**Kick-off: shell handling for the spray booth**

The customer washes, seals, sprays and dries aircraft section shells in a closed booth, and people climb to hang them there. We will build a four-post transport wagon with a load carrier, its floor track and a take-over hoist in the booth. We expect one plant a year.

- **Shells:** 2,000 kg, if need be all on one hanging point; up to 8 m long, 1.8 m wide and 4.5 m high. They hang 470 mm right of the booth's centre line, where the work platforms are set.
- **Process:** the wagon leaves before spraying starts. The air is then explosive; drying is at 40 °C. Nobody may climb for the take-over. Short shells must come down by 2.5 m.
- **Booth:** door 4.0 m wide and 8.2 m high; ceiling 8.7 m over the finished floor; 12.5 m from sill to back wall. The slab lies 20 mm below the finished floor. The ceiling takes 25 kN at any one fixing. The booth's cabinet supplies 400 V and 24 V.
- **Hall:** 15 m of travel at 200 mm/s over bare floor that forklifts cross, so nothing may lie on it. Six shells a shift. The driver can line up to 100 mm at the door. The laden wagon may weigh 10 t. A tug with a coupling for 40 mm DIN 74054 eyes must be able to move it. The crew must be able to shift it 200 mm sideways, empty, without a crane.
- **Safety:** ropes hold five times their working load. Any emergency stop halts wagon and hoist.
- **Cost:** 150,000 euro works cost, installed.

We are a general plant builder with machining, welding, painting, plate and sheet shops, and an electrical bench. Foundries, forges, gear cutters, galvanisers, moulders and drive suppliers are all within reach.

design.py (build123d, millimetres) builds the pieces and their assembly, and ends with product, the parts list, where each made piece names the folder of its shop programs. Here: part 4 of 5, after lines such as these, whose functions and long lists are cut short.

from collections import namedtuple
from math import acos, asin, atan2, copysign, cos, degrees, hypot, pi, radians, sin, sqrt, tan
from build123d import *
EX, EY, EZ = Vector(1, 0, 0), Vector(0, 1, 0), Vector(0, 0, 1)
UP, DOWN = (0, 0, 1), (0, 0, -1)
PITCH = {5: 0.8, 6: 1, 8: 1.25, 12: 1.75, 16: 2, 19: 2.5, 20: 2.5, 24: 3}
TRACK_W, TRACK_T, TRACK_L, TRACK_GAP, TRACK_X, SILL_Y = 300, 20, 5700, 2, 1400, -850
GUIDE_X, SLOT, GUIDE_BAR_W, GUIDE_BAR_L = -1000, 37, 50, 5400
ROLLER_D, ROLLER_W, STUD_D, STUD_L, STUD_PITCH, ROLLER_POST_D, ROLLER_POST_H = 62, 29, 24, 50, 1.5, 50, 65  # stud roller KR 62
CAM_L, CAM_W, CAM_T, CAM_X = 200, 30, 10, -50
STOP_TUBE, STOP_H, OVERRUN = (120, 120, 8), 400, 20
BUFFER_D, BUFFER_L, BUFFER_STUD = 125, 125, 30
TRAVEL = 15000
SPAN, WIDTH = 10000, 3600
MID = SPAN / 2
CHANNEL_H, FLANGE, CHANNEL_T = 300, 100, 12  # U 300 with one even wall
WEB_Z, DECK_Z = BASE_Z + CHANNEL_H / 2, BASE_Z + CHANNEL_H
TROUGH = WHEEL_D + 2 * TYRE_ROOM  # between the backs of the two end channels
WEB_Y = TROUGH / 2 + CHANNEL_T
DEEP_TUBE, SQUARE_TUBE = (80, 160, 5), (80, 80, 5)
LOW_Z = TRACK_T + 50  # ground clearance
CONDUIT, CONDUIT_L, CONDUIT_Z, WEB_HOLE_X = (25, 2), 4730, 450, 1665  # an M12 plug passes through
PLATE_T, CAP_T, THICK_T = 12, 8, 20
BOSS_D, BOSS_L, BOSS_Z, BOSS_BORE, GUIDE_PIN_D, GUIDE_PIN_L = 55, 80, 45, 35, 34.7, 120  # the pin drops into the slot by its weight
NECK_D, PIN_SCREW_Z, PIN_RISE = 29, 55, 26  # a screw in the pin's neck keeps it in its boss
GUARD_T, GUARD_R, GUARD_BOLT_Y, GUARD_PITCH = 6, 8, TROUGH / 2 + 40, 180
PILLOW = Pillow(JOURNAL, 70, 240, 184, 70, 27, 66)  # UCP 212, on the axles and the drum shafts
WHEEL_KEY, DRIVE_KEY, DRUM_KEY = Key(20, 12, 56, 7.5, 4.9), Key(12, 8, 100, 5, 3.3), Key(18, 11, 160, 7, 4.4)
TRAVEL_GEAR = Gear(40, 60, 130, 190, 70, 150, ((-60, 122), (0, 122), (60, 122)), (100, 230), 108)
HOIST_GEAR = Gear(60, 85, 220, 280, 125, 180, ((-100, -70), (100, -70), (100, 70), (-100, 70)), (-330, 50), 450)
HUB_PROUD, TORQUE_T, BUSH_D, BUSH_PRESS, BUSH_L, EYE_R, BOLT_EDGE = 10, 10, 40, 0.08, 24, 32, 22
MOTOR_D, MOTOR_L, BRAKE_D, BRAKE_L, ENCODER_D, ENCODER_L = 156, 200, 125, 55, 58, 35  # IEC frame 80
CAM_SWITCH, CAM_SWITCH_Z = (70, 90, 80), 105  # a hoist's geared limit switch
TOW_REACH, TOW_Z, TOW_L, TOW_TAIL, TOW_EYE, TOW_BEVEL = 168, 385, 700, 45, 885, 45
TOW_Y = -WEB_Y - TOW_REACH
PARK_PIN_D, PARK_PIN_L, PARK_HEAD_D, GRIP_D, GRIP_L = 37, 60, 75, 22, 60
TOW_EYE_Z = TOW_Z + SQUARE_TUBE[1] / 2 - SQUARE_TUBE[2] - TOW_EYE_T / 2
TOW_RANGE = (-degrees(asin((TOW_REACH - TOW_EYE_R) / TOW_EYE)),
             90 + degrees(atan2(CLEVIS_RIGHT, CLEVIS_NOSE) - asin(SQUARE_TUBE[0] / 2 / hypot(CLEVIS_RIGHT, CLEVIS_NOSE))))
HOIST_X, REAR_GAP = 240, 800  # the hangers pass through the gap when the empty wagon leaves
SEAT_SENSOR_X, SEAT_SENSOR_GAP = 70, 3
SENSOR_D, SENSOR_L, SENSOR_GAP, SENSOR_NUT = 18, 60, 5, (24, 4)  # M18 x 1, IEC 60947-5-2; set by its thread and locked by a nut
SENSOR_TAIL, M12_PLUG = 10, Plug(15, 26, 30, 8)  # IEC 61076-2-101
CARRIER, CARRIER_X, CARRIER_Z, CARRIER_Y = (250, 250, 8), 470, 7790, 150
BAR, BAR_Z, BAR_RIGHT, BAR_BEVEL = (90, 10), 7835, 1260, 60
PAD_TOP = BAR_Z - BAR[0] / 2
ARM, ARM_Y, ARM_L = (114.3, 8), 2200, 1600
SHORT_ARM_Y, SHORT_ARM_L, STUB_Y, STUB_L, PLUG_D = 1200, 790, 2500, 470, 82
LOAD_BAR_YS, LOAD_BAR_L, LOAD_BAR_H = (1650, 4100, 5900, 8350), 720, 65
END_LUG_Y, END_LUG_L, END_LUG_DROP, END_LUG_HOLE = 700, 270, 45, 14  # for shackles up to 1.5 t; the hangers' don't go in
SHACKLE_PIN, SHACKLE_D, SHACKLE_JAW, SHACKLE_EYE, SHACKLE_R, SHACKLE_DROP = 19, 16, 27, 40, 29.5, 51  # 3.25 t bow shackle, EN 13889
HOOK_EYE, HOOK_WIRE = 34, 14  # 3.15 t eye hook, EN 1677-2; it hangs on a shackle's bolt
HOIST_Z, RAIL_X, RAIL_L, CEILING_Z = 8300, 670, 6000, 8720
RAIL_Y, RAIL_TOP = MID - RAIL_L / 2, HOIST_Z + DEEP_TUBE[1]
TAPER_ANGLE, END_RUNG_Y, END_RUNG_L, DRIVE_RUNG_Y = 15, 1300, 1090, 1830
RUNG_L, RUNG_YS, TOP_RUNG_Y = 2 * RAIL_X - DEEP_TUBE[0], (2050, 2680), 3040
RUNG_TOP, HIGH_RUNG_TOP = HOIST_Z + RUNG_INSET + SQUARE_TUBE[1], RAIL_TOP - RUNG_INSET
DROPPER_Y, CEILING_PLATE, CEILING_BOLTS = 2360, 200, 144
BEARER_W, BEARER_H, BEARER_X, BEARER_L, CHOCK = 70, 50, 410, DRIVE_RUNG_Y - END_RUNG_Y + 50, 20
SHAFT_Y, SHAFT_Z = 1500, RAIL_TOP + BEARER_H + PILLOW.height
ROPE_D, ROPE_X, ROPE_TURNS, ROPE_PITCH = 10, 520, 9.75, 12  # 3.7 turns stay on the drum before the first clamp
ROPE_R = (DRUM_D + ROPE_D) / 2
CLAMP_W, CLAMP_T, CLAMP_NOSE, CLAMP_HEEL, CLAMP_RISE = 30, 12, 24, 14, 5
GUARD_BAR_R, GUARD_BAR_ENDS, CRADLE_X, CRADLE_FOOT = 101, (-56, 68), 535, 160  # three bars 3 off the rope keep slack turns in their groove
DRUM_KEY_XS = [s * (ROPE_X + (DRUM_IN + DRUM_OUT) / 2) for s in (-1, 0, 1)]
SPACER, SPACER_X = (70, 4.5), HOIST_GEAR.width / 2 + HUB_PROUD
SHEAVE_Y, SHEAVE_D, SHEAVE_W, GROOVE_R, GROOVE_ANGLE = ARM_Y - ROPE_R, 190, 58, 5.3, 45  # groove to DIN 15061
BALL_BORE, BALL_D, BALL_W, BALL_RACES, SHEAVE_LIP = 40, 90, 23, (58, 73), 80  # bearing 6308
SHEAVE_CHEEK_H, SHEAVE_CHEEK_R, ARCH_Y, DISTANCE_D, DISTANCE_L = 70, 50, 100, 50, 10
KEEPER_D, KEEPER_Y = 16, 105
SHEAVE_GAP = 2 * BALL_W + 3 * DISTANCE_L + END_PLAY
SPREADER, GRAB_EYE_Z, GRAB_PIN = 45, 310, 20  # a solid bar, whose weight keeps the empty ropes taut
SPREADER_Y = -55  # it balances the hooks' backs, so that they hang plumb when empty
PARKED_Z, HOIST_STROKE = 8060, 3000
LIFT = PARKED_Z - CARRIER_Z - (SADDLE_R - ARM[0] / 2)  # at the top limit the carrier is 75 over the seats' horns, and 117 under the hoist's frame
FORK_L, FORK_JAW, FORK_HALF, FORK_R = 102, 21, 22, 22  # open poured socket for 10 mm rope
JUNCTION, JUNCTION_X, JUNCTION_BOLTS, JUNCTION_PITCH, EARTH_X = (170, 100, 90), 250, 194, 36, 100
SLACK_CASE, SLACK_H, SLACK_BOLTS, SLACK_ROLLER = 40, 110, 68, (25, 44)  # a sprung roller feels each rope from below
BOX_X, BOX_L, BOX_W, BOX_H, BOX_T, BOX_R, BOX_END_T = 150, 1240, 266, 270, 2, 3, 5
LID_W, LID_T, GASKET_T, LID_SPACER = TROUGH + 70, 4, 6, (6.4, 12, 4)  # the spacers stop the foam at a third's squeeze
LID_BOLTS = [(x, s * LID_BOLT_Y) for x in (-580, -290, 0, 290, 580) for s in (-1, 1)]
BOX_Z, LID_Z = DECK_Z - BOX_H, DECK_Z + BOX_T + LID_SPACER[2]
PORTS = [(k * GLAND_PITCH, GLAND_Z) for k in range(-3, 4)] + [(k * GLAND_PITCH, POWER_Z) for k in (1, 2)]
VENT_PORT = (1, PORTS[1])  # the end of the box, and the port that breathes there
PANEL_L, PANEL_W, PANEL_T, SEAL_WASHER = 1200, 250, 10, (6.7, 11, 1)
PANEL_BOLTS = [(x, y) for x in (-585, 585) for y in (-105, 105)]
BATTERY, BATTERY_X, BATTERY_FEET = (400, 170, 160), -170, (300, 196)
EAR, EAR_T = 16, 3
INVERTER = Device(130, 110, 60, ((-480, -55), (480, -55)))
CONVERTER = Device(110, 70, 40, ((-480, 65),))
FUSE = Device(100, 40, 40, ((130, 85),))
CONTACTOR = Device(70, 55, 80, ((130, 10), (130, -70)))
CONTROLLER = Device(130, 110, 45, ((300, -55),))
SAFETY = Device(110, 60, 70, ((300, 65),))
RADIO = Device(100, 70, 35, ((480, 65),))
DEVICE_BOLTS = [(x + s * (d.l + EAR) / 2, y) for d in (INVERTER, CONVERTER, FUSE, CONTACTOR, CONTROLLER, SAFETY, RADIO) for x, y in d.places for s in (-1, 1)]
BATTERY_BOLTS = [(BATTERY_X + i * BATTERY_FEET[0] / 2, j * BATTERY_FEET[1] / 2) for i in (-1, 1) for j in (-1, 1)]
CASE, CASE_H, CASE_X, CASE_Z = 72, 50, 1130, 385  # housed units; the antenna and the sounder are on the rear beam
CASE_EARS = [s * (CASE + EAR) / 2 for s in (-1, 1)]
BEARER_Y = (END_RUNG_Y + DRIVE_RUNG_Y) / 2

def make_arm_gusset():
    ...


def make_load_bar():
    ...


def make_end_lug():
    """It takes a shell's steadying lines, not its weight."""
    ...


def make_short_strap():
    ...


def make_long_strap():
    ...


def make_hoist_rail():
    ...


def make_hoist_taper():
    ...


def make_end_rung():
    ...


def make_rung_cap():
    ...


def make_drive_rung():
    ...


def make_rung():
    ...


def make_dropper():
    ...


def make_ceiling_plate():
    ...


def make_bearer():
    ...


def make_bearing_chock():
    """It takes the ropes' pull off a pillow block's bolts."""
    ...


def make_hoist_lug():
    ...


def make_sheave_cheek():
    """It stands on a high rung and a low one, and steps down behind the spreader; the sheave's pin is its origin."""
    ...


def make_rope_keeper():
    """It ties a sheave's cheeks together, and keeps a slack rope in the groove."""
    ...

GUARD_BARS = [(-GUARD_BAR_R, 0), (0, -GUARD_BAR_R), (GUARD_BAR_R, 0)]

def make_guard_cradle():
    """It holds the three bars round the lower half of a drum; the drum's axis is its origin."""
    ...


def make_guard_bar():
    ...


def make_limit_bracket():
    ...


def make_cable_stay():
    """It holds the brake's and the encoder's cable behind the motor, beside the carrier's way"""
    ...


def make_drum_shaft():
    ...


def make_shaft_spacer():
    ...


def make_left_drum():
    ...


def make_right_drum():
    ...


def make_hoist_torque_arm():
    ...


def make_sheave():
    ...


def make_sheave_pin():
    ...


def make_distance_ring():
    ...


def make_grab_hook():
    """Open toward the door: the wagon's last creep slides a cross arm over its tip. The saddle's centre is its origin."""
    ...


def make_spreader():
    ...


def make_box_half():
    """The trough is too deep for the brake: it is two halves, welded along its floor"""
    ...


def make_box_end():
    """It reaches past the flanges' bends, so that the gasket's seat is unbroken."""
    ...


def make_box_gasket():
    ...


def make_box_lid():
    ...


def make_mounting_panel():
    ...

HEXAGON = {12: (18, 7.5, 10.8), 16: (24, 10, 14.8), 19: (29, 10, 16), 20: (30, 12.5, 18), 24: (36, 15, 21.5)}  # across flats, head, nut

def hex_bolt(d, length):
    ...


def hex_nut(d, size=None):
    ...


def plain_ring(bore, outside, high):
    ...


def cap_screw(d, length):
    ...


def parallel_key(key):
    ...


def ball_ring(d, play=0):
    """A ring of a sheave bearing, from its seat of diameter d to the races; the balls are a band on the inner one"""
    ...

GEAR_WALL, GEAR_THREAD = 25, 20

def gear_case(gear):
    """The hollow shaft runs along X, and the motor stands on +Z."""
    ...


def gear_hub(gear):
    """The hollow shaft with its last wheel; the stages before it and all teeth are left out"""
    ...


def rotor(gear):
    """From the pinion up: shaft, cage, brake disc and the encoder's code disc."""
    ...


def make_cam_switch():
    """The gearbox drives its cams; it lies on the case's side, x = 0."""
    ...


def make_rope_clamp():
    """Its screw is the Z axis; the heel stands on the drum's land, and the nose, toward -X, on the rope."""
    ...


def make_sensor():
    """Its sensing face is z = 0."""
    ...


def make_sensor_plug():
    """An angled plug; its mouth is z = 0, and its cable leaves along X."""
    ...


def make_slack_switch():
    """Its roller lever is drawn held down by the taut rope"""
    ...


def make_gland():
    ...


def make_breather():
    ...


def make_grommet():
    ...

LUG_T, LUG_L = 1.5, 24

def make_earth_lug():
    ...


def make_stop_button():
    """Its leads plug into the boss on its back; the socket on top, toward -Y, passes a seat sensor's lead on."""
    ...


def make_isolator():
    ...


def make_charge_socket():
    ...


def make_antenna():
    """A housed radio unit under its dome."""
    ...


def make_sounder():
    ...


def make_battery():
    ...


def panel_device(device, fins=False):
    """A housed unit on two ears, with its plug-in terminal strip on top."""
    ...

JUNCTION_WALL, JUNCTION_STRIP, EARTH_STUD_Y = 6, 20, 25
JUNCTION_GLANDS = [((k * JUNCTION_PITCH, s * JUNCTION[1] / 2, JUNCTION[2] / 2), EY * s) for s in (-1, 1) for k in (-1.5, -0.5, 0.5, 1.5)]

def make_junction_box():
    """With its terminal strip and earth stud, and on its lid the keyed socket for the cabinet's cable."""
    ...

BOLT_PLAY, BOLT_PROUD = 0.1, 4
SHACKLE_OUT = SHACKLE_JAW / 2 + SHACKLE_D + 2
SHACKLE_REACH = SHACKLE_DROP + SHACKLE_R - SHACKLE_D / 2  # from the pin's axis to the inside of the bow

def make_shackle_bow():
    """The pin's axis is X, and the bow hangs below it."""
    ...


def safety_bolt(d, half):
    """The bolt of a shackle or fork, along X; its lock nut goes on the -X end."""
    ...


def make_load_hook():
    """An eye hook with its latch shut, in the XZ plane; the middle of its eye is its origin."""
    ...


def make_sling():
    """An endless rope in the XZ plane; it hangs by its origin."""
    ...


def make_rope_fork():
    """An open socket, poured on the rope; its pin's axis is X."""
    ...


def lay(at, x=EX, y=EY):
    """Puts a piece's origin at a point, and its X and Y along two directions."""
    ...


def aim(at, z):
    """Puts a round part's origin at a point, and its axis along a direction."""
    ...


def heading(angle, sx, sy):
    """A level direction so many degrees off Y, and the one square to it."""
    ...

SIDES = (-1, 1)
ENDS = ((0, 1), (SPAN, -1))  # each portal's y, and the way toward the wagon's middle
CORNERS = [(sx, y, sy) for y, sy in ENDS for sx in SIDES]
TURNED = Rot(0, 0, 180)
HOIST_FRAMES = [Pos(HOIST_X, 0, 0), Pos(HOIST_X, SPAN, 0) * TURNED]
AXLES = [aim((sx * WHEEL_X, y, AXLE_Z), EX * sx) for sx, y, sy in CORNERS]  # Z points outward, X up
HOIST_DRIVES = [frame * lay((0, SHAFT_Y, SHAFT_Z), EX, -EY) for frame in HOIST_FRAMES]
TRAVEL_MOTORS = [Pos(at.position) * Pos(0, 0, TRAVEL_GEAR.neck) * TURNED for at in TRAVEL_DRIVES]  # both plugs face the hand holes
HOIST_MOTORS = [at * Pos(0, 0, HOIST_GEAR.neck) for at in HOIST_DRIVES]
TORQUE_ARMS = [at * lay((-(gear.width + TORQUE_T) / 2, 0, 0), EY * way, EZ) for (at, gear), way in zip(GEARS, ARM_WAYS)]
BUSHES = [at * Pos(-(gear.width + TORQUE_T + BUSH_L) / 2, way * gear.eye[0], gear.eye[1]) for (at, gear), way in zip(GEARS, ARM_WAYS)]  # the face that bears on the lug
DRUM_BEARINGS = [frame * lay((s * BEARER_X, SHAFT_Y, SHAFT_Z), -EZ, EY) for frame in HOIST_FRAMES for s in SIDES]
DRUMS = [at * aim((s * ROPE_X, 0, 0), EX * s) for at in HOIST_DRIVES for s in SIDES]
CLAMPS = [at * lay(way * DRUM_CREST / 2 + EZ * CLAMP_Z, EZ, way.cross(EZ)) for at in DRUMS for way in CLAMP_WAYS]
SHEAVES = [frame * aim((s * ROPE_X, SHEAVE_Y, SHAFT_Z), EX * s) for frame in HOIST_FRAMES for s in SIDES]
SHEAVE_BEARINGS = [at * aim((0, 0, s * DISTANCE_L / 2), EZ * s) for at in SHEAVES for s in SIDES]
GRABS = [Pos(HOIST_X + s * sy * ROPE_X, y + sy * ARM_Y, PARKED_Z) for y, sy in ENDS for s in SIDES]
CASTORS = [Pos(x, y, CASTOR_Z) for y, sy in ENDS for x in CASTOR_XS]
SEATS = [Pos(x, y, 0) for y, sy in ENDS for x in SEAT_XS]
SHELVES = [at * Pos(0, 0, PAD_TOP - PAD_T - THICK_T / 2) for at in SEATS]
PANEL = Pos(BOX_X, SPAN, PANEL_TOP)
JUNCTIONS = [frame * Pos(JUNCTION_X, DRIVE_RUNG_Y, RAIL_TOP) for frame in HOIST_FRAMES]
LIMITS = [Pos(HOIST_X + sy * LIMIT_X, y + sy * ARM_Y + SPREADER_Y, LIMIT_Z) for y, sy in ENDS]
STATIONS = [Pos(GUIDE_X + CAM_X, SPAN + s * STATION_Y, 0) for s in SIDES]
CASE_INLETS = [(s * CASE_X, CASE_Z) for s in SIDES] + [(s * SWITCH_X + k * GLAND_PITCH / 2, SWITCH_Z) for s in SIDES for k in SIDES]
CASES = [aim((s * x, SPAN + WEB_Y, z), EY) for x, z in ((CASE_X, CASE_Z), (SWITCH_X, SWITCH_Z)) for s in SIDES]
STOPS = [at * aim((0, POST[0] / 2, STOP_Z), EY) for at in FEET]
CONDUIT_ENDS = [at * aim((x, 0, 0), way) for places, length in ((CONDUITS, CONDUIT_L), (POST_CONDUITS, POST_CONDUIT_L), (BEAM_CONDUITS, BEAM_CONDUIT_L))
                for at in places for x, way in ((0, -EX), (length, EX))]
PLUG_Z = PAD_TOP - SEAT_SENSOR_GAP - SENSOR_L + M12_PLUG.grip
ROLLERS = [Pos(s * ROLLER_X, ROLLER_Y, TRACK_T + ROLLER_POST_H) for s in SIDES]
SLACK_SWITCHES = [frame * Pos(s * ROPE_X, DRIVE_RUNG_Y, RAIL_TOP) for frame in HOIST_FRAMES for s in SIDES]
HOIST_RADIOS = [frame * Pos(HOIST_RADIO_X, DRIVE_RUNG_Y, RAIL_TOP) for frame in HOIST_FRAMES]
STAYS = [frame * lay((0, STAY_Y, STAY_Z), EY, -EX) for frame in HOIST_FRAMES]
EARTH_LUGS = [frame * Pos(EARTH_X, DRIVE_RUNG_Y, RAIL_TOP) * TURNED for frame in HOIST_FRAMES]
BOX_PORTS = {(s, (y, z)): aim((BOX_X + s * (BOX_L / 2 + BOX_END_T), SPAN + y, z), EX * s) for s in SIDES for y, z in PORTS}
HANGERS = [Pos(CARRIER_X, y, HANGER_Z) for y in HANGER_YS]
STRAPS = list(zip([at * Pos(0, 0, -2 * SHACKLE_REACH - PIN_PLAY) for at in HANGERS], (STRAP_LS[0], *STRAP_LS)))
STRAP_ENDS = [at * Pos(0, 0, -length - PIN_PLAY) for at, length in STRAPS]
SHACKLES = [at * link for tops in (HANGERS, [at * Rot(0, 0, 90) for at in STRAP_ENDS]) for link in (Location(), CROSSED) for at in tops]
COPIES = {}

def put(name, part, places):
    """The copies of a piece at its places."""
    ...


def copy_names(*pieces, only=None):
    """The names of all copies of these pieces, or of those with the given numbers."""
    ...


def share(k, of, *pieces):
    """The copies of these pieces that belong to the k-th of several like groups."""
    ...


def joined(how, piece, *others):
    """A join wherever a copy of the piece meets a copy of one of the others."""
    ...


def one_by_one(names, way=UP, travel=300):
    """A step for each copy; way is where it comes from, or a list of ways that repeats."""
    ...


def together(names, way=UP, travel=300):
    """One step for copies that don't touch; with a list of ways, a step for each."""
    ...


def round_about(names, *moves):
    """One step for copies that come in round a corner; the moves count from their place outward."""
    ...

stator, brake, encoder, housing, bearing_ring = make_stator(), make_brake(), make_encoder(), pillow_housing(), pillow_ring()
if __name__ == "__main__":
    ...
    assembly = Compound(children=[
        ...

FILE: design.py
        *put("Arm gusset", make_arm_gusset(), [lay((CARRIER_X + sx * CARRIER[0] / 2, y + sy * SHORT_ARM_Y + s * BAR[0] / 2, CARRIER_Z), EY * s, EX * sx)
                                               for s in SIDES for sx, y, sy in CORNERS]),  # Arm gusset
        *put("Load bar", make_load_bar(), [lay((CARRIER_X, y, CARRIER_Z - CARRIER[1] / 2), EY, -EZ) for y in LOAD_BAR_YS]),  # Load bar
        *put("End lug", make_end_lug(), [lay((CARRIER_X, y + sy * END_LUG_Y, CARRIER_Z - CARRIER[1] / 2), EY, -EZ) for y, sy in ENDS]),  # End lug
        *put("Shackle bow", make_shackle_bow(), SHACKLES),  # Shackle bow
        *put("Shackle bolt", safety_bolt(SHACKLE_PIN, SHACKLE_OUT), SHACKLES),  # Shackle bolt
        *put("Shackle lock nut", hex_nut(SHACKLE_PIN), [at * aim((-SHACKLE_OUT, 0, 0), -EX) for at in SHACKLES]),  # Shackle lock nut
        *put("Short strap", make_short_strap(), [at * lay((0, 0, 0), -EZ, EX) for at, length in STRAPS[:2]]),  # Short strap
        *put("Long strap", make_long_strap(), [at * lay((0, 0, 0), -EZ, EX) for at, length in STRAPS[2:]]),  # Long strap
        *put("Load hook", make_load_hook(), [at * Pos(0, 0, (SHACKLE_PIN - HOOK_EYE) / 2 - 2 * SHACKLE_REACH) * Rot(0, 0, 90) for at in STRAP_ENDS]),  # Load hook
        *put("Wire sling", make_sling(), [HANGERS[3] * Pos(0, 0, SHACKLE_PIN / 2 - 2 * SHACKLE_REACH)]),  # Wire sling

        *put("Hoist rail", make_hoist_rail(), [lay((HOIST_X + s * RAIL_X, MID, rail_z := HOIST_Z + DEEP_TUBE[1] / 2), EY, -EX) for s in SIDES]),  # Hoist rail
        *put("Hoist taper", make_hoist_taper(), [lay((HOIST_X + sx * RAIL_X, y + sy * RAIL_Y, rail_z), *heading(TAPER_ANGLE, -sx, -sy)) for sx, y, sy in CORNERS]),  # Hoist taper
        *put("End rung", make_end_rung(), [frame * Pos(0, END_RUNG_Y, rail_z) for frame in HOIST_FRAMES]),  # End rung
        *put("Rung cap", make_rung_cap(), [lay((HOIST_X + sx * (END_RUNG_L + CAP_T) / 2, y + sy * END_RUNG_Y, rail_z), EY, EZ) for sx, y, sy in CORNERS]),  # Rung cap
        *put("Drive rung", make_drive_rung(), [frame * Pos(0, DRIVE_RUNG_Y, rail_z) for frame in HOIST_FRAMES]),  # Drive rung
        *put("Rung", make_rung(), [frame * Pos(0, y, top - SQUARE_TUBE[1] / 2) for frame in HOIST_FRAMES for y, top in zip((*RUNG_YS, TOP_RUNG_Y), (HIGH_RUNG_TOP, RUNG_TOP, HIGH_RUNG_TOP))]
             + [Pos(HOIST_X, MID, RUNG_TOP - SQUARE_TUBE[1] / 2)]),  # Rung
        *put("Dropper", make_dropper(), [frame * lay((s * RAIL_X, DROPPER_Y, RAIL_TOP), EZ) for frame in HOIST_FRAMES for s in SIDES]),  # Dropper
        *put("Ceiling plate", make_ceiling_plate(), [frame * Pos(s * RAIL_X, DROPPER_Y, CEILING_Z - PLATE_T) for frame in HOIST_FRAMES for s in SIDES]),  # Ceiling plate
        *put("Bearer", make_bearer(), [frame * lay((s * BEARER_X, BEARER_Y, RAIL_TOP + BEARER_H / 2), EY, -EX) for frame in HOIST_FRAMES for s in SIDES]),  # Bearer
        *put("Bearing chock", make_bearing_chock(), [frame * Pos(s * BEARER_X, SHAFT_Y + (PILLOW.length + CHOCK) / 2, RAIL_TOP + BEARER_H + CHOCK / 2)
                                                     for frame in HOIST_FRAMES for s in SIDES]),  # Bearing chock
        *put("Hoist lug", make_hoist_lug(), [at * lay((-PLATE_T / 2, 0, 0), EZ, EY) for at in BUSHES[2:]]),  # Hoist lug
        *put("Sheave cheek", make_sheave_cheek(), [frame * lay((sx * ROPE_X + s * (SHEAVE_GAP + PLATE_T) / 2, SHEAVE_Y, SHAFT_Z), EY, EZ)
                                                   for frame in HOIST_FRAMES for sx in SIDES for s in SIDES]),  # Sheave cheek
        *put("Rope keeper", make_rope_keeper(), [frame * Pos(s * ROPE_X, SHEAVE_Y + KEEPER_Y, SHAFT_Z) for frame in HOIST_FRAMES for s in SIDES]),  # Rope keeper
        *put("Guard cradle", make_guard_cradle(), [frame * lay((s * CRADLE_X, SHAFT_Y, SHAFT_Z), EY, EZ) for frame in HOIST_FRAMES for s in SIDES]),  # Guard cradle
        *put("Guard bar", make_guard_bar(), [frame * lay((s * (ROPE_X + GUARD_BAR_ENDS[0]), SHAFT_Y + y, SHAFT_Z + z), EX * s)
                                             for y, z in GUARD_BARS for frame in HOIST_FRAMES for s in SIDES]),  # Guard bar
        *put("Limit bracket", make_limit_bracket(), [at * Pos(0, 0, 2 * PLATE_T) * Rot(0, 0, 90 * sy) for at, (y, sy) in zip(LIMITS, ENDS)]),  # Limit bracket
        *put("Cable stay", make_cable_stay(), STAYS),  # Cable stay
        *put("Drum shaft", make_drum_shaft(), HOIST_DRIVES),  # Drum shaft
        *put("Drum key", parallel_key(DRUM_KEY), [at * Pos(x, 0, HOIST_GEAR.bore / 2 - DRUM_KEY.depth) for at in HOIST_DRIVES for x in DRUM_KEY_XS]),  # Drum key
        *put("Shaft spacer", make_shaft_spacer(), [at * lay((s * SPACER_X, 0, 0), EX * s) for at in HOIST_DRIVES for s in SIDES]),  # Shaft spacer
        *put("Left drum", make_left_drum(), DRUMS[::2]),  # Left drum
        *put("Right drum", make_right_drum(), DRUMS[1::2]),  # Right drum
        *put("Rope clamp", make_rope_clamp(), CLAMPS),  # Rope clamp
        *put("Clamp bolt", hex_bolt(12, 35), [at * Pos(0, 0, CLAMP_RISE + CLAMP_T) for at in CLAMPS]),  # Clamp bolt
        *put("Drum bearing housing", housing, DRUM_BEARINGS),  # Drum bearing housing
        *put("Drum bearing ring", bearing_ring, DRUM_BEARINGS),  # Drum bearing ring
        *put("Drum bearing bolt", hex_bolt(16, 50), [at * aim((PILLOW.height - PILLOW.foot, s * PILLOW.bolts / 2, 0), -EX) for at in DRUM_BEARINGS for s in SIDES]),  # Drum bearing bolt
        *put("Hoist gear case", gear_case(HOIST_GEAR), HOIST_DRIVES),  # Hoist gear case
        *put("Hoist hollow shaft", gear_hub(HOIST_GEAR), HOIST_DRIVES),  # Hoist hollow shaft
        *put("Hoist stator", stator, HOIST_MOTORS),  # Hoist stator
        *put("Hoist rotor", rotor(HOIST_GEAR), HOIST_MOTORS),  # Hoist rotor
        *put("Hoist brake", brake, [at * Pos(0, 0, MOTOR_L) for at in HOIST_MOTORS]),  # Hoist brake
        *put("Hoist encoder", encoder, [at * Pos(0, 0, MOTOR_L + BRAKE_L) for at in HOIST_MOTORS]),  # Hoist encoder
        *put("Hoist limit switch", make_cam_switch(), [at * Pos(HOIST_GEAR.width / 2, 0, CAM_SWITCH_Z) for at in HOIST_DRIVES]),  # Hoist limit switch
        *put("Hoist torque arm", make_hoist_torque_arm(), TORQUE_ARMS[2:]),  # Hoist torque arm
        *put("Sheave", make_sheave(), SHEAVES),  # Sheave
        *put("Sheave outer ring", ball_ring(BALL_D, 0.1), SHEAVE_BEARINGS),  # Sheave outer ring
        *put("Sheave inner ring", ball_ring(BALL_BORE), SHEAVE_BEARINGS),  # Sheave inner ring
        *put("Distance ring", make_distance_ring(), [at * Pos(0, 0, k * (BALL_W + DISTANCE_L) - DISTANCE_L / 2) for at in SHEAVES for k in (0, *SIDES)]),  # Distance ring
        *put("Sheave pin", make_sheave_pin(), [at * Pos(0, 0, SHEAVE_GAP / 2 + PLATE_T) for at in SHEAVES]),  # Sheave pin
        *put("Grab hook", make_grab_hook(), [at * lay((0, 0, 0), EY, EZ) for at in GRABS]),  # Grab hook
        *put("Spreader", make_spreader(), [Pos(HOIST_X, y + sy * ARM_Y + SPREADER_Y, PARKED_Z + GRAB_EYE_Z) for y, sy in ENDS]),  # Spreader
        *put("Rope fork", make_rope_fork(), [at * Pos(0, 0, GRAB_EYE_Z) for at in GRABS]),  # Rope fork
        *put("Fork bolt", safety_bolt(GRAB_PIN, FORK_HALF), [at * Pos(0, 0, GRAB_EYE_Z) for at in GRABS]),  # Fork bolt
        *put("Fork lock nut", hex_nut(GRAB_PIN), [at * aim((-FORK_HALF, 0, GRAB_EYE_Z), -EX) for at in GRABS]),  # Fork lock nut
        *put("Junction box", make_junction_box(), JUNCTIONS),  # Junction box
        *put("Earth lug", make_earth_lug(), EARTH_LUGS),  # Earth lug
        *put("Slack rope switch", make_slack_switch(), SLACK_SWITCHES),  # Slack rope switch
        *put("Hoist radio", make_antenna(), HOIST_RADIOS),  # Hoist radio
        *put("Junction screw", cap_screw(5, 8), [at * Pos(s * bolts / 2, 0, EAR_T) for places, bolts in ((JUNCTIONS, JUNCTION_BOLTS), (SLACK_SWITCHES, SLACK_BOLTS), (HOIST_RADIOS, CASE + EAR))
                                                 for at in places for s in SIDES] + [at * Pos(0, 0, LUG_T) for at in EARTH_LUGS]),  # Junction screw

        *put("Box half", make_box_half(), [Pos(BOX_X, SPAN, BOX_Z) * turn for turn in (Location(), TURNED)]),  # Box half
        *put("Box end", make_box_end(), [lay((BOX_X + s * (BOX_L + BOX_END_T) / 2, SPAN, BOX_Z), EY, EZ) for s in SIDES]),  # Box end
        *put("Box gasket", make_box_gasket(), [Pos(BOX_X, SPAN, DECK_Z + BOX_T)]),  # Box gasket
        *put("Box lid", make_box_lid(), [Pos(BOX_X, SPAN, LID_Z)]),  # Box lid
        *put("Lid spacer", plain_ring(*LID_SPACER), [Pos(BOX_X + x, SPAN + y, DECK_Z + BOX_T) for x, y in LID_BOLTS]),  # Lid spacer
        *put("Lid screw", cap_screw(6, 16), [Pos(BOX_X + x, SPAN + y, LID_Z + LID_T) for x, y in LID_BOLTS]),  # Lid screw
        *put("Mounting panel", make_mounting_panel(), [PANEL * Pos(0, 0, -PANEL_T / 2)]),  # Mounting panel
        *put("Sealing washer", plain_ring(*SEAL_WASHER), [aim((BOX_X + x, SPAN + y, BOX_Z), DOWN) for x, y in PANEL_BOLTS]),  # Sealing washer
        *put("Panel screw", cap_screw(6, 12), [aim((BOX_X + x, SPAN + y, BOX_Z - SEAL_WASHER[2]), DOWN) for x, y in PANEL_BOLTS]),  # Panel screw
        *put("Battery", make_battery(), [PANEL * Pos(BATTERY_X, 0)]),  # Battery
        *put("Battery screw", cap_screw(6, 10), [PANEL * Pos(x, y, EAR_T) for x, y in BATTERY_BOLTS]),  # Battery screw
        *put("Inverter", panel_device(INVERTER, fins=True), [PANEL * Pos(*at) for at in INVERTER.places]),  # Inverter
        *put("Converter", panel_device(CONVERTER, fins=True), [PANEL * Pos(*at) for at in CONVERTER.places]),  # Converter
        *put("Fuse block", panel_device(FUSE), [PANEL * Pos(*at) for at in FUSE.places]),  # Fuse block
        *put("Contactor", panel_device(CONTACTOR), [PANEL * Pos(*at) for at in CONTACTOR.places]),  # Contactor
        *put("Controller", panel_device(CONTROLLER), [PANEL * Pos(*at) for at in CONTROLLER.places]),  # Controller
        *put("Safety relay", panel_device(SAFETY), [PANEL * Pos(*at) for at in SAFETY.places]),  # Safety relay
        *put("Radio link", panel_device(RADIO), [PANEL * Pos(*at) for at in RADIO.places]),  # Radio link
        *put("Device screw", cap_screw(5, 10), [PANEL * Pos(x, y, EAR_T) for x, y in DEVICE_BOLTS]),  # Device screw
        *put("Gland", make_gland(), [at for port, at in BOX_PORTS.items() if port != VENT_PORT]),  # Gland
        *put("Ex gland", make_gland(), [at * aim(*gland) for gland in JUNCTION_GLANDS for at in JUNCTIONS]),  # Ex gland
        *put("Breather", make_breather(), [BOX_PORTS[VENT_PORT]]),  # Breather
        *put("Grommet", make_grommet(), [aim((x, SPAN + TROUGH / 2, z), -EY) for x, z in CASE_INLETS] + [aim((WEB_HOLE_X, y + sy * WEB_Y, CONDUIT_Z), EY * sy) for y, sy in ENDS]
             + [at * Pos(s * JUNCTION_PITCH / 2, 0, CAP_T) for at in STAYS for s in SIDES]),  # Grommet
        *put("Stop button", make_stop_button(), STOPS),  # Stop button
        *put("Sounder", make_sounder(), [CASES[0]]),  # Sounder
        *put("Antenna", make_antenna(), [CASES[1]]),  # Antenna
        *put("Isolator", make_isolator(), [CASES[2]]),  # Isolator
        *put("Charge socket", make_charge_socket(), [CASES[3]]),  # Charge socket
        *put("Case screw", cap_screw(5, 10), [at * Pos(ear, 0, EAR_T) for at in STOPS + CASES for ear in CASE_EARS]),  # Case screw
        *put("Station sensor", make_sensor(), [at * Pos(0, 0, TRACK_T + CAM_T + SENSOR_GAP) for at in STATIONS]),  # Station sensor
        *put("Seat sensor", make_sensor(), [at * aim((SEAT_SENSOR_X, 0, PAD_TOP - SEAT_SENSOR_GAP), DOWN) for at in SEATS[1::2]]),  # Seat sensor
        *put("Sensor plug", make_sensor_plug(), [at * Pos(SEAT_SENSOR_X, 0, PLUG_Z) for at in SEATS[1::2]]),  # Sensor plug
        *put("Limit sensor", make_sensor(), LIMITS),  # Limit sensor
        *put("Sensor nut", hex_nut(SENSOR_D, SENSOR_NUT), [at * aim((0, 0, LOW_Z), DOWN) for at in STATIONS] + [at * Pos(SEAT_SENSOR_X, 0, THICK_T / 2) for at in SHELVES[1::2]]
             + [at * Pos(0, 0, 2.5 * PLATE_T) for at in LIMITS]),  # Sensor nut
    ])

    # ==================================================================== Pieces
    S355, S235, STAINLESS = "structural steel S355", "mild steel S235", "stainless steel 304"
    YELLOW, OXIDE, BLUE, GREEN, GREY = "#e0a412 paint", "#4a2416 paint", "#27323f paint", "#2f5a48 paint", "#b9bcbd plastic"
    made = {
        (S355, YELLOW): ["Side beam", "Front beam", "Front inner beam", "Rear inner beam", "Rear beam", "Cross member", "Brace", "Drop stop", "Corner cheek", "Switch cheek", "Side gusset",
                         "Corner rib", "Corner tie", "Corner top", "Bearing bridge", "Travel lug", "Castor plate", "Shoe cheek", "Shoe sole", "Guide boss", "Keel bar",
                         "Keel nose", "Keel tip", "Keel tie", "Keel head", "Keel saddle", "Keel hanger", "Clevis plate", "Clevis side", "Park lug", "Tow bar",
                         "Travel torque arm", "Foot plate", "Foot cleat", "Post", "Diaphragm", "Post head", "Post cap", "Front left crossbeam", "Front right crossbeam",
                         "Rear left crossbeam", "Rear right crossbeam", "Crossbeam cap", "Joint flange", "Haunch cheek", "Knee cheek", "Knee cover", "Seat cheek", "Front shelf",
                         "Rear shelf", "Carrier beam", "Backing strip", "End lug", "Carrier cap", "Carrier nose", "Bar ring", "Bar sleeve", "Cross arm", "Arm disc", "Arm cone",
                         "Short arm", "Stub arm", "Arm plug", "Arm gusset", "Load bar", "Hoist rail", "Hoist taper", "End rung", "Rung cap", "Drive rung", "Rung",
                         "Dropper", "Ceiling plate", "Bearer", "Bearing chock", "Hoist lug", "Sheave cheek", "Rope keeper", "Guard cradle", "Guard bar", "Limit bracket", "Cable stay",
                         "Hoist torque arm", "Shaft spacer", "Grab hook", "Spreader"],
        (S235, YELLOW): ["Conduit", "Post conduit", "Beam conduit", "Haunch cover", "Seat horn"],
        (S355, OXIDE): ["End bar", "Left drum", "Right drum"],
        (S235, OXIDE): ["Wheel guard"],
        (S355, "zinc steel"): ["Track", "Guide bar", "Mouth cheek", "Slot ramp", "Roller plate", "Roller post", "Station cam", "End stop", "Stop cap", "End disc"],
        ("steel C45", "black paint"): ["Wheel"],
        ("steel C45", "zinc steel"): ["Tow pin", "Park pin", "Guide pin", "Sheave", "Sheave pin", "Distance ring"],
        ("alloy steel 42CrMo4", "black paint"): ["Idle axle", "Drive axle"],
        ("alloy steel 42CrMo4", "steel"): ["Drum shaft"],
        (STAINLESS, "stainless steel"): ["Short strap", "Long strap", "Box half", "Box end"],
        (STAINLESS, YELLOW): ["Box lid"],
        ("phosphor bronze", "bronze"): ["Wear pad"],
        ("aluminium 6061-T6", "aluminium"): ["Mounting panel"],
        ("foam", "black rubber"): ["Box gasket"],  # closed-cell EPDM
    }
    # Hexagon bolts are 8.8, those of the post feet and the front joint 10.9 and preloaded. All other screws have a lock washer, a lock nut or threadlocker.
    standard = {
        "Guard bolt": "ISO4017 M12x20", "Keel bolt": "ISO4017 M16x45", "Keel washer": "ISO7089 M16", "Keel nut": "ISO4032 M16", "Wheel bearing bolt": "ISO4017 M16x50",
        "Torque arm bolt": "ISO4017 M12x25", "Bush bolt": "ISO4017 M16x35", "End bolt": "ISO4017 M12x30", "Castor bolt": "ISO4017 M12x25", "Foot bolt": "ISO4017 M24x80",
        "Foot washer": "ISO7089 M24", "Foot nut": "ISO4032 M24", "Joint bolt": "ISO4017 M20x70", "Joint washer": "ISO7089 M20", "Joint nut": "ISO4032 M20",
        "Pad screw": "ISO10642 M8x35", "Drum bearing bolt": "ISO4017 M16x50", "Buffer nut": "ISO7040 M12", "Junction screw": "ISO4762 M5x8", "Case screw": "ISO4762 M5x10",
        "Pin screw": "ISO4762 M6x12", "Lid screw": "ISO4762 M6x16", "Panel screw": "ISO4762 M6x12", "Battery screw": "ISO4762 M6x10", "Device screw": "ISO4762 M5x10", "Gland": "GLAND M16",
        "Clamp bolt": "ISO4017 M12x35", "Bond screw": "ISO4762 M5x8",
    }

    def unit(name, finish, grams, *threads, **more):
        return {"bought": name, "finish": finish, "grams": grams, **({"threads": list(threads)} if threads else {}), **more}

    def thread(male, d, pitch, start, end):
        return {"male": male, "d": d, "pitch": pitch, "from": list(start), "to": list(end)}

    def case_threads(gear):
        return [thread(False, 12, PITCH[12], (-gear.width / 2, y, z), (GEAR_THREAD - gear.width / 2, y, z)) for y, z in gear.bolts]

    def bolt_thread(d, half):
        return thread(True, d, PITCH[d], (BOLT_PROUD - half, 0, 0), (-half - HEXAGON[d][2] - BOLT_PROUD, 0, 0))

    def nut_thread(d, pitch, high):
        return thread(False, d, pitch, (0, 0, 0), (0, 0, high))

    TRAVEL_UNIT = "helical-bevel gearbox with motor 0.55 kW 48 V 1470 rpm, i = 108, hollow shaft 40, disengaging clutch for towing, spring brake 2.5 Nm, encoder, plugs"
    HOIST_UNIT = "helical-bevel gearbox with motor 1.1 kW 400 V 1400 rpm, i = 450, 2700 Nm, hollow shaft 60, spring brake 14 Nm, encoder, geared limit switch, Ex db IIB T3"
    WHEEL_UNIT, DRUM_UNIT = "pillow block ball bearing UCP 212 with triple-lip seals", "pillow block ball bearing UCP 212"
    CASTOR, BALL, ROLLER = "heavy-duty fixed castor 280 x 70, 2500 kg", "ball bearing 6308-2RS", "stud-type track roller KR 62 PP, M24 x 1.5"
    SHACKLE, FORK = "bow shackle 3.25 t with safety bolt and lock nut", "open poured socket for 10 mm rope, 100 kN, jaw 21, with safety bolt and lock nut"
    sensor_threads = thread(True, SENSOR_D, 1, (0, 0, SENSOR_L - SENSOR_TAIL), (0, 0, 0)), thread(True, 12, 1, (0, 0, SENSOR_L - SENSOR_TAIL), (0, 0, SENSOR_L))
    units = {
        "Travel gear case": unit(TRAVEL_UNIT, BLUE, 19000, *case_threads(TRAVEL_GEAR)), "Travel hollow shaft": unit(TRAVEL_UNIT, "steel", 3500),
        "Travel stator": unit(TRAVEL_UNIT, BLUE, 8000), "Travel rotor": unit(TRAVEL_UNIT, "steel", 3500),
        "Travel brake": unit(TRAVEL_UNIT, BLUE, 3000), "Travel encoder": unit(TRAVEL_UNIT, "black plastic", 300), "Clutch lever": unit(TRAVEL_UNIT, "#b5271d paint", 250),
        "Hoist gear case": unit(HOIST_UNIT, BLUE, 72000, *case_threads(HOIST_GEAR)), "Hoist hollow shaft": unit(HOIST_UNIT, "steel", 14000),
        "Hoist stator": unit(HOIST_UNIT, BLUE, 12000), "Hoist rotor": unit(HOIST_UNIT, "steel", 4000),
        "Hoist brake": unit(HOIST_UNIT, BLUE, 3500), "Hoist encoder": unit(HOIST_UNIT, "black plastic", 300), "Hoist limit switch": unit(HOIST_UNIT, BLUE, 1200),
        "Wheel bearing housing": unit(WHEEL_UNIT, "black paint", 3700), "Wheel bearing ring": unit(WHEEL_UNIT, "steel", 1200),
        "Drum bearing housing": unit(DRUM_UNIT, GREEN, 3700), "Drum bearing ring": unit(DRUM_UNIT, "steel", 1200),
        "Tyre": unit("press-on band 280 x 75 x 220, antistatic polyurethane on a steel ring, 1500 kg", "black plastic", 4600),
        "Tow eye": unit("weld-in towing eye DIN 74054, 40, with hardened bush", YELLOW, 4300, material=S355),
        "Castor fork": unit(CASTOR, "black paint", 5200), "Cross wheel": unit(CASTOR, "black paint", 15000),
        "Roller stud": unit(ROLLER, "steel", 420, thread(True, STUD_D, STUD_PITCH, (0, 0, 0), (0, 0, -STUD_L))), "Guide roller": unit(ROLLER, "steel", 380),
        "Sheave outer ring": unit(BALL, "steel", 340), "Sheave inner ring": unit(BALL, "steel", 290),
        "Shackle bow": unit(SHACKLE, "zinc steel", 480), "Shackle bolt": unit(SHACKLE, "zinc steel", 230, bolt_thread(SHACKLE_PIN, SHACKLE_OUT)),
        "Shackle lock nut": unit(SHACKLE, "zinc steel", 55, nut_thread(SHACKLE_PIN, PITCH[SHACKLE_PIN], HEXAGON[SHACKLE_PIN][2])),
        "Rope fork": unit(FORK, "zinc steel", 650), "Fork bolt": unit(FORK, "zinc steel", 220, bolt_thread(GRAB_PIN, FORK_HALF)),
        "Fork lock nut": unit(FORK, "zinc steel", 65, nut_thread(GRAB_PIN, PITCH[GRAB_PIN], HEXAGON[GRAB_PIN][2])),
        "Load hook": unit("eye hook with latch, grade 8, 3.15 t", "#b5271d paint", 1000), "Wire sling": unit("endless steel wire sling 14 x 1400, 2 t", "zinc steel", 2000),
        "Wheel key": unit("parallel key DIN 6885 A 20x12x56", "steel", 97), "Drive key": unit("parallel key DIN 6885 A 12x8x100", "steel", 73),
        "Drum key": unit("parallel key DIN 6885 A 18x11x160", "steel", 243), "Rope clamp": unit("drum rope clamp for 10 mm wire rope, M12", "zinc steel", 100),
        "Lock washer": unit("wedge-lock washer pair M12, DIN 25201", "zinc steel", 3), "Sealing washer": unit("bonded sealing washer M6", "stainless steel", 0.4),

        "Lid spacer": unit("spacer 6.4 x 12 x 4", "stainless steel", 3), "Earth lug": unit("ring terminal M5 for 6 mm2", "copper", 4),
        "Bond lug": unit("tinned ring terminal M5 for 6 mm2", "nickel", 4), "Earth point": unit("fixed earthing terminal 80, cast into the slab", "stainless steel", 750),
        "Grommet": unit("rubber grommet for a 20 hole and a 6 cable", "black rubber", 5, material="rubber EPDM"),
        "Conduit bush": unit("rubber end bush for a 25 x 2 conduit", "black rubber", 3, material="rubber EPDM"),
        "Breather": unit("membrane breather M16 x 1.5, IP68", GREY, 6, thread(True, 16, 1.5, (0, 0, 0), (0, 0, -8))),
        "Ex gland": unit("brass cable gland M16 x 1.5, Ex eb, IP66, with a seal to suit its cable", "nickel", 40, thread(True, 16, 1.5, (0, 0, 0), (0, 0, -8))),
        "Rubber bush": unit("bonded bush 40 x 24 with M16 steel core", "black paint", 110, thread(False, 16, PITCH[16], (0, 0, 0), (0, 0, BUSH_L))),
        "Buffer": unit("cellular crane buffer 125 x 125, stud M12", "black plastic", 1000, thread(True, 12, PITCH[12], (0, 0, 0), (0, 0, -BUFFER_STUD))),
        "Earth brush": unit("sprung copper-graphite earthing contact, stud M12", "brass", 350, thread(True, 12, PITCH[12], (0, 0, 0), (0, 0, -GUARD_T - CHANNEL_T))),
        "Junction box": unit("stainless terminal box 170 x 100 x 90, IP66, Ex eb, with 24-pole Ex socket 400 V 16 A", "stainless steel", 1600,
                             *[thread(False, 16, 1.5, at, Vector(at) - out * JUNCTION_WALL) for at, out in JUNCTION_GLANDS]),
        "Slack rope switch": unit("roller-lever position switch, positive opening, 24 V, Ex db", "yellow plastic", 450),
        "Hoist radio": unit("two-way safety radio with antenna, 24 V 3 W, IP66, Ex mb", GREY, 350),
        "Battery": unit("LiFePO4 battery 48 V 30 Ah with protection BMS and thermistor", "black plastic", 15000),
        "Inverter": unit("motor inverter 48 V 50 A with brake output, encoder input and CAN", "aluminium", 1100),
        "Converter": unit("DC/DC converter 48 V to 24 V 100 W", "aluminium", 450), "Fuse block": unit("fuse block 58 V with fuses 60 A, 25 A and 4 A", "black plastic", 180),
        "Contactor": unit("contactor 48 V 80 A, coil 24 V", "black plastic", 400), "Controller": unit("compact PLC 24 V 5 W with CAN", GREY, 400),
        "Safety relay": unit("configurable two-channel safety relay 24 V 2 W, 12 inputs", "yellow plastic", 300),
        "Radio link": unit("two-way safety radio 24 V 3 W, with two safety outputs and CAN", GREY, 250),
        "Antenna": unit("dome antenna in IP66 case", GREY, 200), "Sounder": unit("warning sounder 24 V 3 W, 100 dB, in IP66 case", "red plastic", 250),
        "Stop button": unit("emergency stop switch in IP66 case, two NC contacts 24 V, with M12 sockets", "red plastic", 220),
        "Isolator": unit("battery main switch 48 V 100 A in IP66 case", "red plastic", 300),
        "Charge socket": unit("keyed charging socket 48 V 25 A in IP67 case, dead without the charger's pilot contact", "black plastic", 260),
        "Station sensor": unit("inductive sensor M18 x 1, range 8, 24 V 0.3 W", "nickel", 60, sensor_threads[0]),
        "Seat sensor": unit("inductive sensor M18 x 1, range 12, 24 V 0.3 W", "nickel", 60, *sensor_threads),
        "Sensor plug": unit("angled sensor plug M12 x 1, 4-pole, IP67", "black plastic", 15, thread(False, 12, 1, (0, 0, 0), (0, 0, -M12_PLUG.grip))),
        "Limit sensor": unit("ultrasonic sensor M18 x 1, range 20 to 250, 24 V 1 W, Ex mb", "nickel", 60, sensor_threads[0]),
        "Sensor nut": unit("lock nut M18 x 1", "nickel", 8, nut_thread(SENSOR_D, 1, SENSOR_NUT[1])),
    }
    pieces = {name: {"folder": name.lower().replace(" ", "_"), "material": material, "finish": finish} for (material, finish), names in made.items() for name in names}
    pieces["End bar"]["inside"] = "black paint"
    pieces |= {name: {"bought": size} for name, size in standard.items()} | units

    # ==================================================================== Bodies and joints
    CORNER_NAMES, END_NAMES, SIDE_NAMES = ["front left", "front right", "rear left", "rear right"], ["front", "rear"], ["left", "right"]
    END_BEAMS = ["Front beam", "Front inner beam", "Rear inner beam", "Rear beam"]
    CROSSBEAMS = [f"{corner.capitalize()} crossbeam" for corner in CORNER_NAMES]
    HOIST_FRAME = ["Hoist rail", "Rung", "Hoist taper", "Drive rung", "End rung", "Rung cap", "Bearer", "Bearing chock", "Hoist lug", "Sheave cheek",
                   "Rope keeper", "Limit bracket", "Cable stay", "Guard cradle", "Dropper", "Ceiling plate"]
    FLOOR = ["Track", "Guide bar", "Slot ramp", "Mouth cheek", "Station cam", "End stop", "Stop cap", "Roller plate", "Roller post", "Earth point"]
    DEVICES = ["Inverter", "Converter", "Fuse block", "Contactor", "Controller", "Safety relay", "Radio link"]
    axles, strap_names = copy_names("Idle axle", "Drive axle"), copy_names("Short strap", "Long strap", "Wire sling")
    box_glands, junction_glands = copy_names("Gland"), copy_names("Ex gland")
    case_grommets, web_grommets, stay_grommets = (copy_names("Grommet", only=numbers) for numbers in (range(1, 7), (7, 8), range(9, 13)))
    arm_bolts = [copy_names("Torque arm bolt", only=numbers) for numbers in (range(1, 4), range(4, 7), range(7, 11), range(11, 15))]

    def retainer(*numbers):
        return copy_names("End disc", "Lock washer", "End bolt", only=numbers)

    bodies = {"booth": copy_names(*FLOOR, *HOIST_FRAME, "Drum bearing housing", "Drum bearing bolt", "Hoist gear case",
                                  "Hoist stator", "Hoist brake", "Hoist encoder", "Hoist torque arm", "Sheave inner ring", "Distance ring", "Sheave pin", "Junction box",
                                  "Junction screw", "Earth lug", "Limit sensor", "Hoist limit switch", "Slack rope switch", "Hoist radio", "Guard bar", "Roller stud", "Bond lug", "Bond screw")
              + share(2, 3, "Sensor nut") + junction_glands + stay_grommets + arm_bolts[2] + arm_bolts[3] + share(1, 2, "Rubber bush", "Bush bolt") + retainer(7, 8, 9, 10),
              "carrier": copy_names("Carrier beam", "Carrier cap", "Carrier nose", "End bar", "Bar ring", "Bar sleeve", "Cross arm", "Arm disc", "Arm cone", "Short arm",
                                    "Stub arm", "Arm plug", "Arm gusset", "Load bar", "End lug", "Backing strip"),
              "tow bar": copy_names("Tow bar", "Tow eye"), "park pin": copy_names("Park pin")}
    joints = [
        # The wagon runs straight out and back on four fixed axles. Coming in, its keel's nose finds the rollers from 130 off line; they and the slot's pins then lead it.
        {"name": "travel", "type": "slide", "on": "booth", "moves": "wagon", "at": [GUIDE_X, MID, TRACK_T], "axis": [0, 1, 0], "range": [-TRAVEL, OVERRUN], "comes_out": True, "lifts_off": True},
        # The carrier only lies in its seats. The hooks rise with it, up to their top limit, and lower it through their whole stroke once the wagon has left
        {"name": "carrier lift", "type": "slide", "on": "wagon", "moves": "carrier", "at": [CARRIER_X, MID, BAR_Z], "axis": UP, "range": [0, LIFT], "comes_out": True, "lifts_off": True},
        {"name": "park pin", "type": "slide", "on": "wagon", "moves": "park pin", "at": [-TOW_EYE, TOW_Y, TOW_EYE_Z], "axis": UP, "range": [0, PARK_PIN_L + 10], "comes_out": True},
        {"name": "tow bar", "type": "hinge", "on": "wagon", "moves": "tow bar", "at": [0, TOW_Y, TOW_Z], "axis": UP, "range": TOW_RANGE, "after": {"park pin": PARK_PIN_L + 10}, "holds_by": "hand"},
    ]
    couples = []

    def turning(name, on, copies, at, axis, **more):
        bodies[name] = copies
        joints.append({"name": name, "type": "hinge", "on": on, "moves": name, "at": list(at.position), "axis": list(axis), **more})

    ROPE_RATE = radians(ROPE_R)  # mm of rope a degree
    for k, corner in enumerate(CORNER_NAMES):
        driven = share(k - 2, 2, "Drive key", "Travel hollow shaft") + retainer(k - 1) if k > 1 else []
        turning(f"{corner} wheel", "wagon", [axles[k]] + share(k, 4, "Wheel", "Tyre", "Wheel key", "Wheel bearing ring") + driven, AXLES[k], -EX)
        couples.append({"follows": f"{corner} wheel", "drive": "travel", "between": [f"Tyre-{2 * k + 1}", f"Track-{k + 1}"], "friction": True})
        turning(f"{corner} cross wheel", "wagon", share(k, 4, "Cross wheel"), CASTORS[k], EY)
        # Shackles are loose links, and swing every way
        top, cross, low, last = (copy_names("Shackle bow", "Shackle bolt", "Shackle lock nut", only=[k + n]) for n in (1, 5, 9, 12))
        turning(f"top shackle {k + 1}", "carrier", top, HANGERS[k], EX, slack=True)
        turning(f"cross shackle {k + 1}", f"top shackle {k + 1}", cross, HANGERS[k] * Pos(0, 0, -SHACKLE_REACH - SHACKLE_D / 2), EX, slack=True)
        turning(f"hanger {k + 1}", f"cross shackle {k + 1}", [strap_names[k]], SHACKLES[k + 4], EY, slack=True)
        if k < len(STRAPS):
            turning(f"strap shackle {k + 1}", f"hanger {k + 1}", low, STRAP_ENDS[k], EY, slack=True)
            turning(f"hook shackle {k + 1}", f"strap shackle {k + 1}", last, STRAP_ENDS[k] * Pos(0, 0, -SHACKLE_REACH - SHACKLE_D / 2), EY, slack=True)
            turning(f"load hook {k + 1}", f"hook shackle {k + 1}", [f"Load hook-{k + 1}"], SHACKLES[k + 11], EX, slack=True)
    for k, (end, side, sy) in enumerate(zip(END_NAMES, SIDE_NAMES, (1, -1))):
        bodies[f"{end} guide pin"] = share(k, 2, "Guide pin")  # it also turns freely in its boss
        joints.append({"name": f"{end} guide pin", "type": "slide", "on": "wagon", "moves": f"{end} guide pin", "at": [GUIDE_X, ENDS[k][0], BOSS_Z], "axis": UP, "range": [0, PIN_RISE]})
        turning(f"{side} travel rotor", "wagon", share(k, 2, "Travel rotor"), TRAVEL_MOTORS[k], EZ)
        turning(f"{side} guide roller", "booth", share(k, 2, "Guide roller"), ROLLERS[k], EZ)
        turning(f"{end} drums", "booth", share(k, 2, "Drum shaft", "Drum key", "Shaft spacer", "Left drum", "Right drum", "Rope clamp", "Clamp bolt", "Drum bearing ring", "Hoist hollow shaft")
                + retainer(3 + 2 * k, 4 + 2 * k), HOIST_DRIVES[k], EX * -sy, range=[0, HOIST_STROKE / ROPE_RATE])
        turning(f"{end} hoist rotor", "booth", share(k, 2, "Hoist rotor"), HOIST_MOTORS[k], EZ)
        couples += [
            {"follows": f"{side} travel rotor", "drive": f"rear {side} wheel", "ratio": -sy * TRAVEL_GEAR.ratio, "between": share(k, 2, "Travel rotor", "Travel hollow shaft"), "unit": True},
            {"follows": f"{end} hoist rotor", "drive": f"{end} drums", "ratio": HOIST_GEAR.ratio, "between": share(k, 2, "Hoist rotor", "Hoist hollow shaft"), "unit": True}]
        for n in (2 * k, 2 * k + 1):
            turning(f"sheave {n + 1}", "booth", share(n, 4, "Sheave", "Sheave outer ring"), SHEAVES[n], EX * -sy)  # it idles under its rope
            bodies[f"rope {n + 1}"] = share(n, 4, "Rope fork", "Fork bolt", "Fork lock nut")
            joints.append({"name": f"rope {n + 1}", "type": "cord", "on": "booth", "moves": f"rope {n + 1}", "at": list((GRABS[n] * Pos(0, 0, SHAFT_Z - PARKED_Z)).position),
                           "axis": DOWN, "range": [0, HOIST_STROKE]})
            couples.append({"follows": f"rope {n + 1}", "drive": f"{end} drums", "ratio": ROPE_RATE, "drum": share(k, 2, "Left drum", "Right drum")[n % 2]})
        # The pair of hooks hangs on both ropes' forks alike
        turning(f"{end} hooks", f"rope {2 * k + 1}", share(k, 2, "Grab hook", "Spreader"), GRABS[2 * k] * Pos(0, 0, GRAB_EYE_Z), EX, slack=True)
    bodies["wagon"] = [name for name in copy_names(*COPIES) if not any(name in body for body in bodies.values())]

    # ==================================================================== Joins: MAG fillet and butt welds; the control box is TIG welded
    welds = [
        ("Station cam", "Guide bar"), ("Mouth cheek", "Guide bar", "Slot ramp"), ("End stop", "Track", "Stop cap"), ("Roller plate", "Roller post"),
        ("Side beam", "Side beam", *END_BEAMS, "Cross member", "Conduit", "Side gusset", "Corner rib"), ("Brace", "Side beam", "Cross member", *END_BEAMS),
        ("Cross member", "Drop stop", "Keel hanger"), ("Keel saddle", "Keel hanger", "Keel bar"),
        *[(cheek, *END_BEAMS, "Side gusset", "Corner tie", "Corner top") for cheek in ("Corner cheek", "Switch cheek")],
        ("Corner top", "Side gusset", "Corner rib"), ("Corner rib", "Side gusset"),
        *[(piece, *END_BEAMS) for piece in ("Bearing bridge", "Travel lug", "Castor plate", "Shoe cheek", "Clevis plate", "Clevis side", "Park lug")],
        ("Shoe sole", "Shoe cheek", "Guide boss"), ("Clevis side", "Clevis plate"), ("Tow bar", "Tow eye"),
        ("Keel bar", "Keel bar", "Keel tie", "Keel nose"), ("Keel nose", "Keel tip", "Keel head"),
        ("Post", "Foot plate", "Foot cleat", "Diaphragm", "Post head"), ("Foot cleat", "Foot plate"), ("Post head", "Post cap", *CROSSBEAMS, "Haunch cheek", "Knee cheek"),
        ("Haunch cover", "Haunch cheek"), ("Knee cover", "Knee cheek"), ("Post conduit", "Post", "Post head"),
        *[(piece, *CROSSBEAMS) for piece in ("Haunch cheek", "Knee cheek", "Crossbeam cap", "Joint flange", "Seat horn", "Seat cheek", "Beam conduit")],
        ("Front shelf", "Seat horn"), ("Rear shelf", "Seat cheek"),
        ("Carrier beam", "Carrier beam", "Backing strip", "Carrier cap", "Carrier nose", "Cross arm", "Short arm", "Stub arm", "Arm gusset", "Load bar", "End lug"),
        ("End bar", "Carrier nose", "Bar ring"), ("Bar sleeve", "Bar ring"), ("Cross arm", "Arm disc", "Arm cone"), ("Arm plug", "Short arm", "Stub arm"),
        ("Hoist rail", "Rung", "Hoist taper", "Dropper"), ("Hoist taper", "Drive rung", "End rung"), ("End rung", "Rung cap", "Bearer"), ("Drive rung", "Bearer", "Hoist lug", "Cable stay"),
        ("Dropper", "Ceiling plate"), ("Bearer", "Bearing chock"), ("Guard cradle", "Hoist taper", "Guard bar"), ("Sheave cheek", "Rung", "Rope keeper", "Limit bracket"), ("Spreader", "Grab hook"),
        ("Box half", "Box half", "Box end"),
    ]
    presses = [("Wheel", "Idle axle", "Drive axle", "Tyre"), ("Wheel bearing ring", "Idle axle", "Drive axle"), ("Rubber bush", "Travel torque arm", "Hoist torque arm"),
               ("Sheave outer ring", "Sheave"), ("Grommet", *END_BEAMS, "Switch cheek", "Cable stay"), ("Conduit bush", "Conduit", "Post conduit", "Beam conduit")]
    joins = [join for how, table in (("weld", welds), ("press", presses)) for row in table for join in joined(how, *row)]

    # ==================================================================== Order of assembly
    LEFT, RIGHT, FRONT, REAR = (-1, 0, 0), (1, 0, 0), (0, -1, 0), (0, 1, 0)
    ACROSS, ALONG = [LEFT, RIGHT], [FRONT, REAR]
    order = []

    def group(name, *steps):
        order.append({"group": name, "steps": [step for some in steps for step in some]})
        return ["@" + name]

    def bolt_up(numbers, head, nut):
        return together(copy_names("Shackle bolt", only=numbers), head, 120) + together(copy_names("Shackle lock nut", only=numbers), nut, 40)

    def bow_in_bow(first, second, across):
        return together([f"Shackle bow-{first}"]) + round_about([f"Shackle bow-{second}"], EZ * (2 * SHACKLE_REACH - SHACKLE_DROP), across * 120)

    chassis = group("chassis",
                    one_by_one(copy_names("Cross member", "Side beam", "Front inner beam", "Rear inner beam")),
                    one_by_one(copy_names("Bearing bridge", "Castor plate")), one_by_one(copy_names("Front beam", "Rear beam"), ALONG),
                    one_by_one(copy_names("Brace")[:4], [REAR, REAR, FRONT, FRONT], 150), one_by_one(copy_names("Brace")[4:]),
                    one_by_one(copy_names("Travel lug", "Corner cheek", "Switch cheek", "Corner tie", "Side gusset", "Corner rib", "Corner top")),
                    one_by_one(copy_names("Drop stop", "Keel hanger", "Shoe cheek", "Shoe sole", "Guide boss") + ["Keel saddle-2"], DOWN),
                    one_by_one(copy_names("Clevis plate", "Clevis side", "Park lug"), FRONT), together(copy_names("Conduit"), LEFT, 700))
    keel = group("keel", one_by_one(["Keel saddle-1"] + copy_names("Keel bar", "Keel tie", "Keel nose", "Keel tip"), DOWN), together(copy_names("Keel head")))
    tow_bar = group("tow bar", together(["Tow bar-1"]), together(["Tow eye-1"], LEFT))
    wheel_sets, posts, hangers, sheaves, winches, spreaders = [], [], [], [], [], []
    for k, (corner, (sx, y, sy)) in enumerate(zip(CORNER_NAMES, CORNERS)):
        out, inward = (sx, 0, 0), (-sx, 0, 0)
        steps = [together([axles[k]]), together(share(k, 4, "Wheel key"), UP, 30), one_by_one(share(k, 4, "Wheel", "Tyre"), [out, inward], 330),
                 together(share(k, 4, "Wheel bearing housing", "Wheel bearing ring"), [inward, out], 250)]
        if k > 1:
            gearmotor = group(f"{corner} gearmotor",
                              together(share(k - 2, 2, "Travel gear case", "Travel hollow shaft", "Travel stator", "Travel rotor", "Travel brake", "Travel encoder", "Clutch lever")),
                              one_by_one([f"Travel torque arm-{k - 1}", f"Rubber bush-{k - 1}"], inward, 60), together(arm_bolts[k - 2], inward, 40))
            steps += [together([f"Drive key-{k - 1}"], UP, 30), one_by_one(gearmotor + retainer(k - 1), out, 200)]
        wheel_sets += group(f"{corner} wheel set", *steps)
        posts += group(f"{corner} post", one_by_one(share(k, 4, "Foot plate", "Post")), together(share(k, 4, "Foot cleat"), [REAR, LEFT, FRONT, RIGHT]),
                       one_by_one(share(k, 4, "Diaphragm", "Post head", "Post cap")),
                       one_by_one([f"{CROSSBEAMS[k]}-1", copy_names("Joint flange", "Crossbeam cap")[k]], inward),
                       one_by_one(share(k // 2, 2, *(("Haunch cheek", "Haunch cover") if sx < 0 else ("Knee cheek", "Knee cover")))),
                       one_by_one(share(k // 2, 2, "Post conduit", "Beam conduit") if sx > 0 else [], REAR),
                       one_by_one(share(k % 2, 2, *(("Seat horn", "Front shelf") if sy > 0 else ("Seat cheek", "Rear shelf"))) + share(k, 4, "Wear pad")),
                       together(share(k, 4, "Pad screw")))
        steps = [bow_in_bow(k + 1, k + 5, EY), together([strap_names[k]], DOWN, 100), bolt_up([k + 5], REAR, FRONT)]
        if k < len(STRAPS):
            hook = group(f"load hook {k + 1}", bow_in_bow(k + 9, k + 12, EX), together([f"Load hook-{k + 1}"], DOWN, 100), bolt_up([k + 12], LEFT, RIGHT))
            steps += [together(hook, DOWN, 100), bolt_up([k + 9], REAR, FRONT)]
        hangers += group(f"hanger {k + 1}", *steps)
        faces, (middle, *outer) = [(s * sx * sy, 0, 0) for s in SIDES], share(k, 4, "Distance ring")
        sheaves += group(f"sheave {k + 1}", together([f"Sheave-{k + 1}"]), together(share(2 * k, 8, "Sheave outer ring", "Sheave inner ring"), faces[0], 60),
                         together([middle], faces[1], 60), together(share(2 * k + 1, 8, "Sheave outer ring", "Sheave inner ring"), faces[1], 60), one_by_one(outer, faces, 30))
    for k, (end, sy) in enumerate(zip(END_NAMES, (1, -1))):
        ways, keys = [(-sy, 0, 0), (sy, 0, 0)], share(k, 2, "Drum key")
        gearmotor = group(f"{end} hoist gearmotor",
                          together(share(k, 2, "Hoist gear case", "Hoist hollow shaft", "Hoist stator", "Hoist rotor", "Hoist brake", "Hoist encoder", "Hoist limit switch")),
                          one_by_one([f"Hoist torque arm-{k + 1}", f"Rubber bush-{k + 3}"], ways[0], 60), together(arm_bolts[k + 2], ways[0], 40))
        winches += group(f"{end} winch", together([f"Drum shaft-{k + 1}"]), together([keys[1]], DOWN, 30), together(gearmotor, ways[0], 850),
                         one_by_one(share(k, 2, "Shaft spacer"), ways, 600), together(share(k, 2, "Drum bearing housing", "Drum bearing ring"), ways, 300),
                         together(keys[::2], DOWN, 30), one_by_one(share(k, 2, "Left drum", "Right drum") + retainer(3 + 2 * k, 4 + 2 * k), ways, 220),
                         one_by_one(share(k, 2, "Rope clamp", "Clamp bolt"), [(at * Pos(0, 0, 1)).position - at.position for at in CLAMPS[4 * k:4 * k + 4]], 60))
        spreaders += group(f"{end} hooks", together(share(k, 2, "Spreader")), one_by_one(share(k, 2, "Grab hook"), ways), together(share(k, 2, "Rope fork")),
                           together(share(k, 2, "Fork bolt"), RIGHT, 80), together(share(k, 2, "Fork lock nut"), LEFT, 30))
    panel = group("panel", together(["Mounting panel-1"]), together(copy_names("Battery", *DEVICES)), together(copy_names("Battery screw", "Device screw")))
    control_box = group("control box", one_by_one(copy_names("Box half"), FRONT), one_by_one(copy_names("Box end"), ACROSS), together(panel),
                        together(copy_names("Sealing washer"), DOWN, 30), together(copy_names("Panel screw"), DOWN, 30),
                        together(box_glands[:len(PORTS)], LEFT, 30), together(box_glands[len(PORTS):] + ["Breather-1"], RIGHT, 30))
    rings = copy_names("Bar ring")
    carrier = group("carrier", together(["Carrier beam-1"]), together(copy_names("Backing strip"), REAR, 60), together(["Carrier beam-2"], REAR), one_by_one(copy_names("Carrier cap"), ALONG),
                    together(copy_names("Carrier nose"), ACROSS),
                    together(copy_names("End bar", "Cross arm", "Short arm", "Stub arm"), RIGHT, 1200),
                    *[together(names, LEFT, 800) for names in (rings[3::4], copy_names("Bar sleeve"), rings[2::4], rings[1::4], rings[::4])],
                    *[together(copy_names(piece), ACROSS, 500) for piece in ("Arm gusset", "Arm plug", "Arm disc", "Arm cone")],
                    together(copy_names("Load bar", "End lug"), DOWN))
    bushes, bush_ways = copy_names("Conduit bush"), [(at * Pos(0, 0, 1)).position - at.position for at in CONDUIT_ENDS]
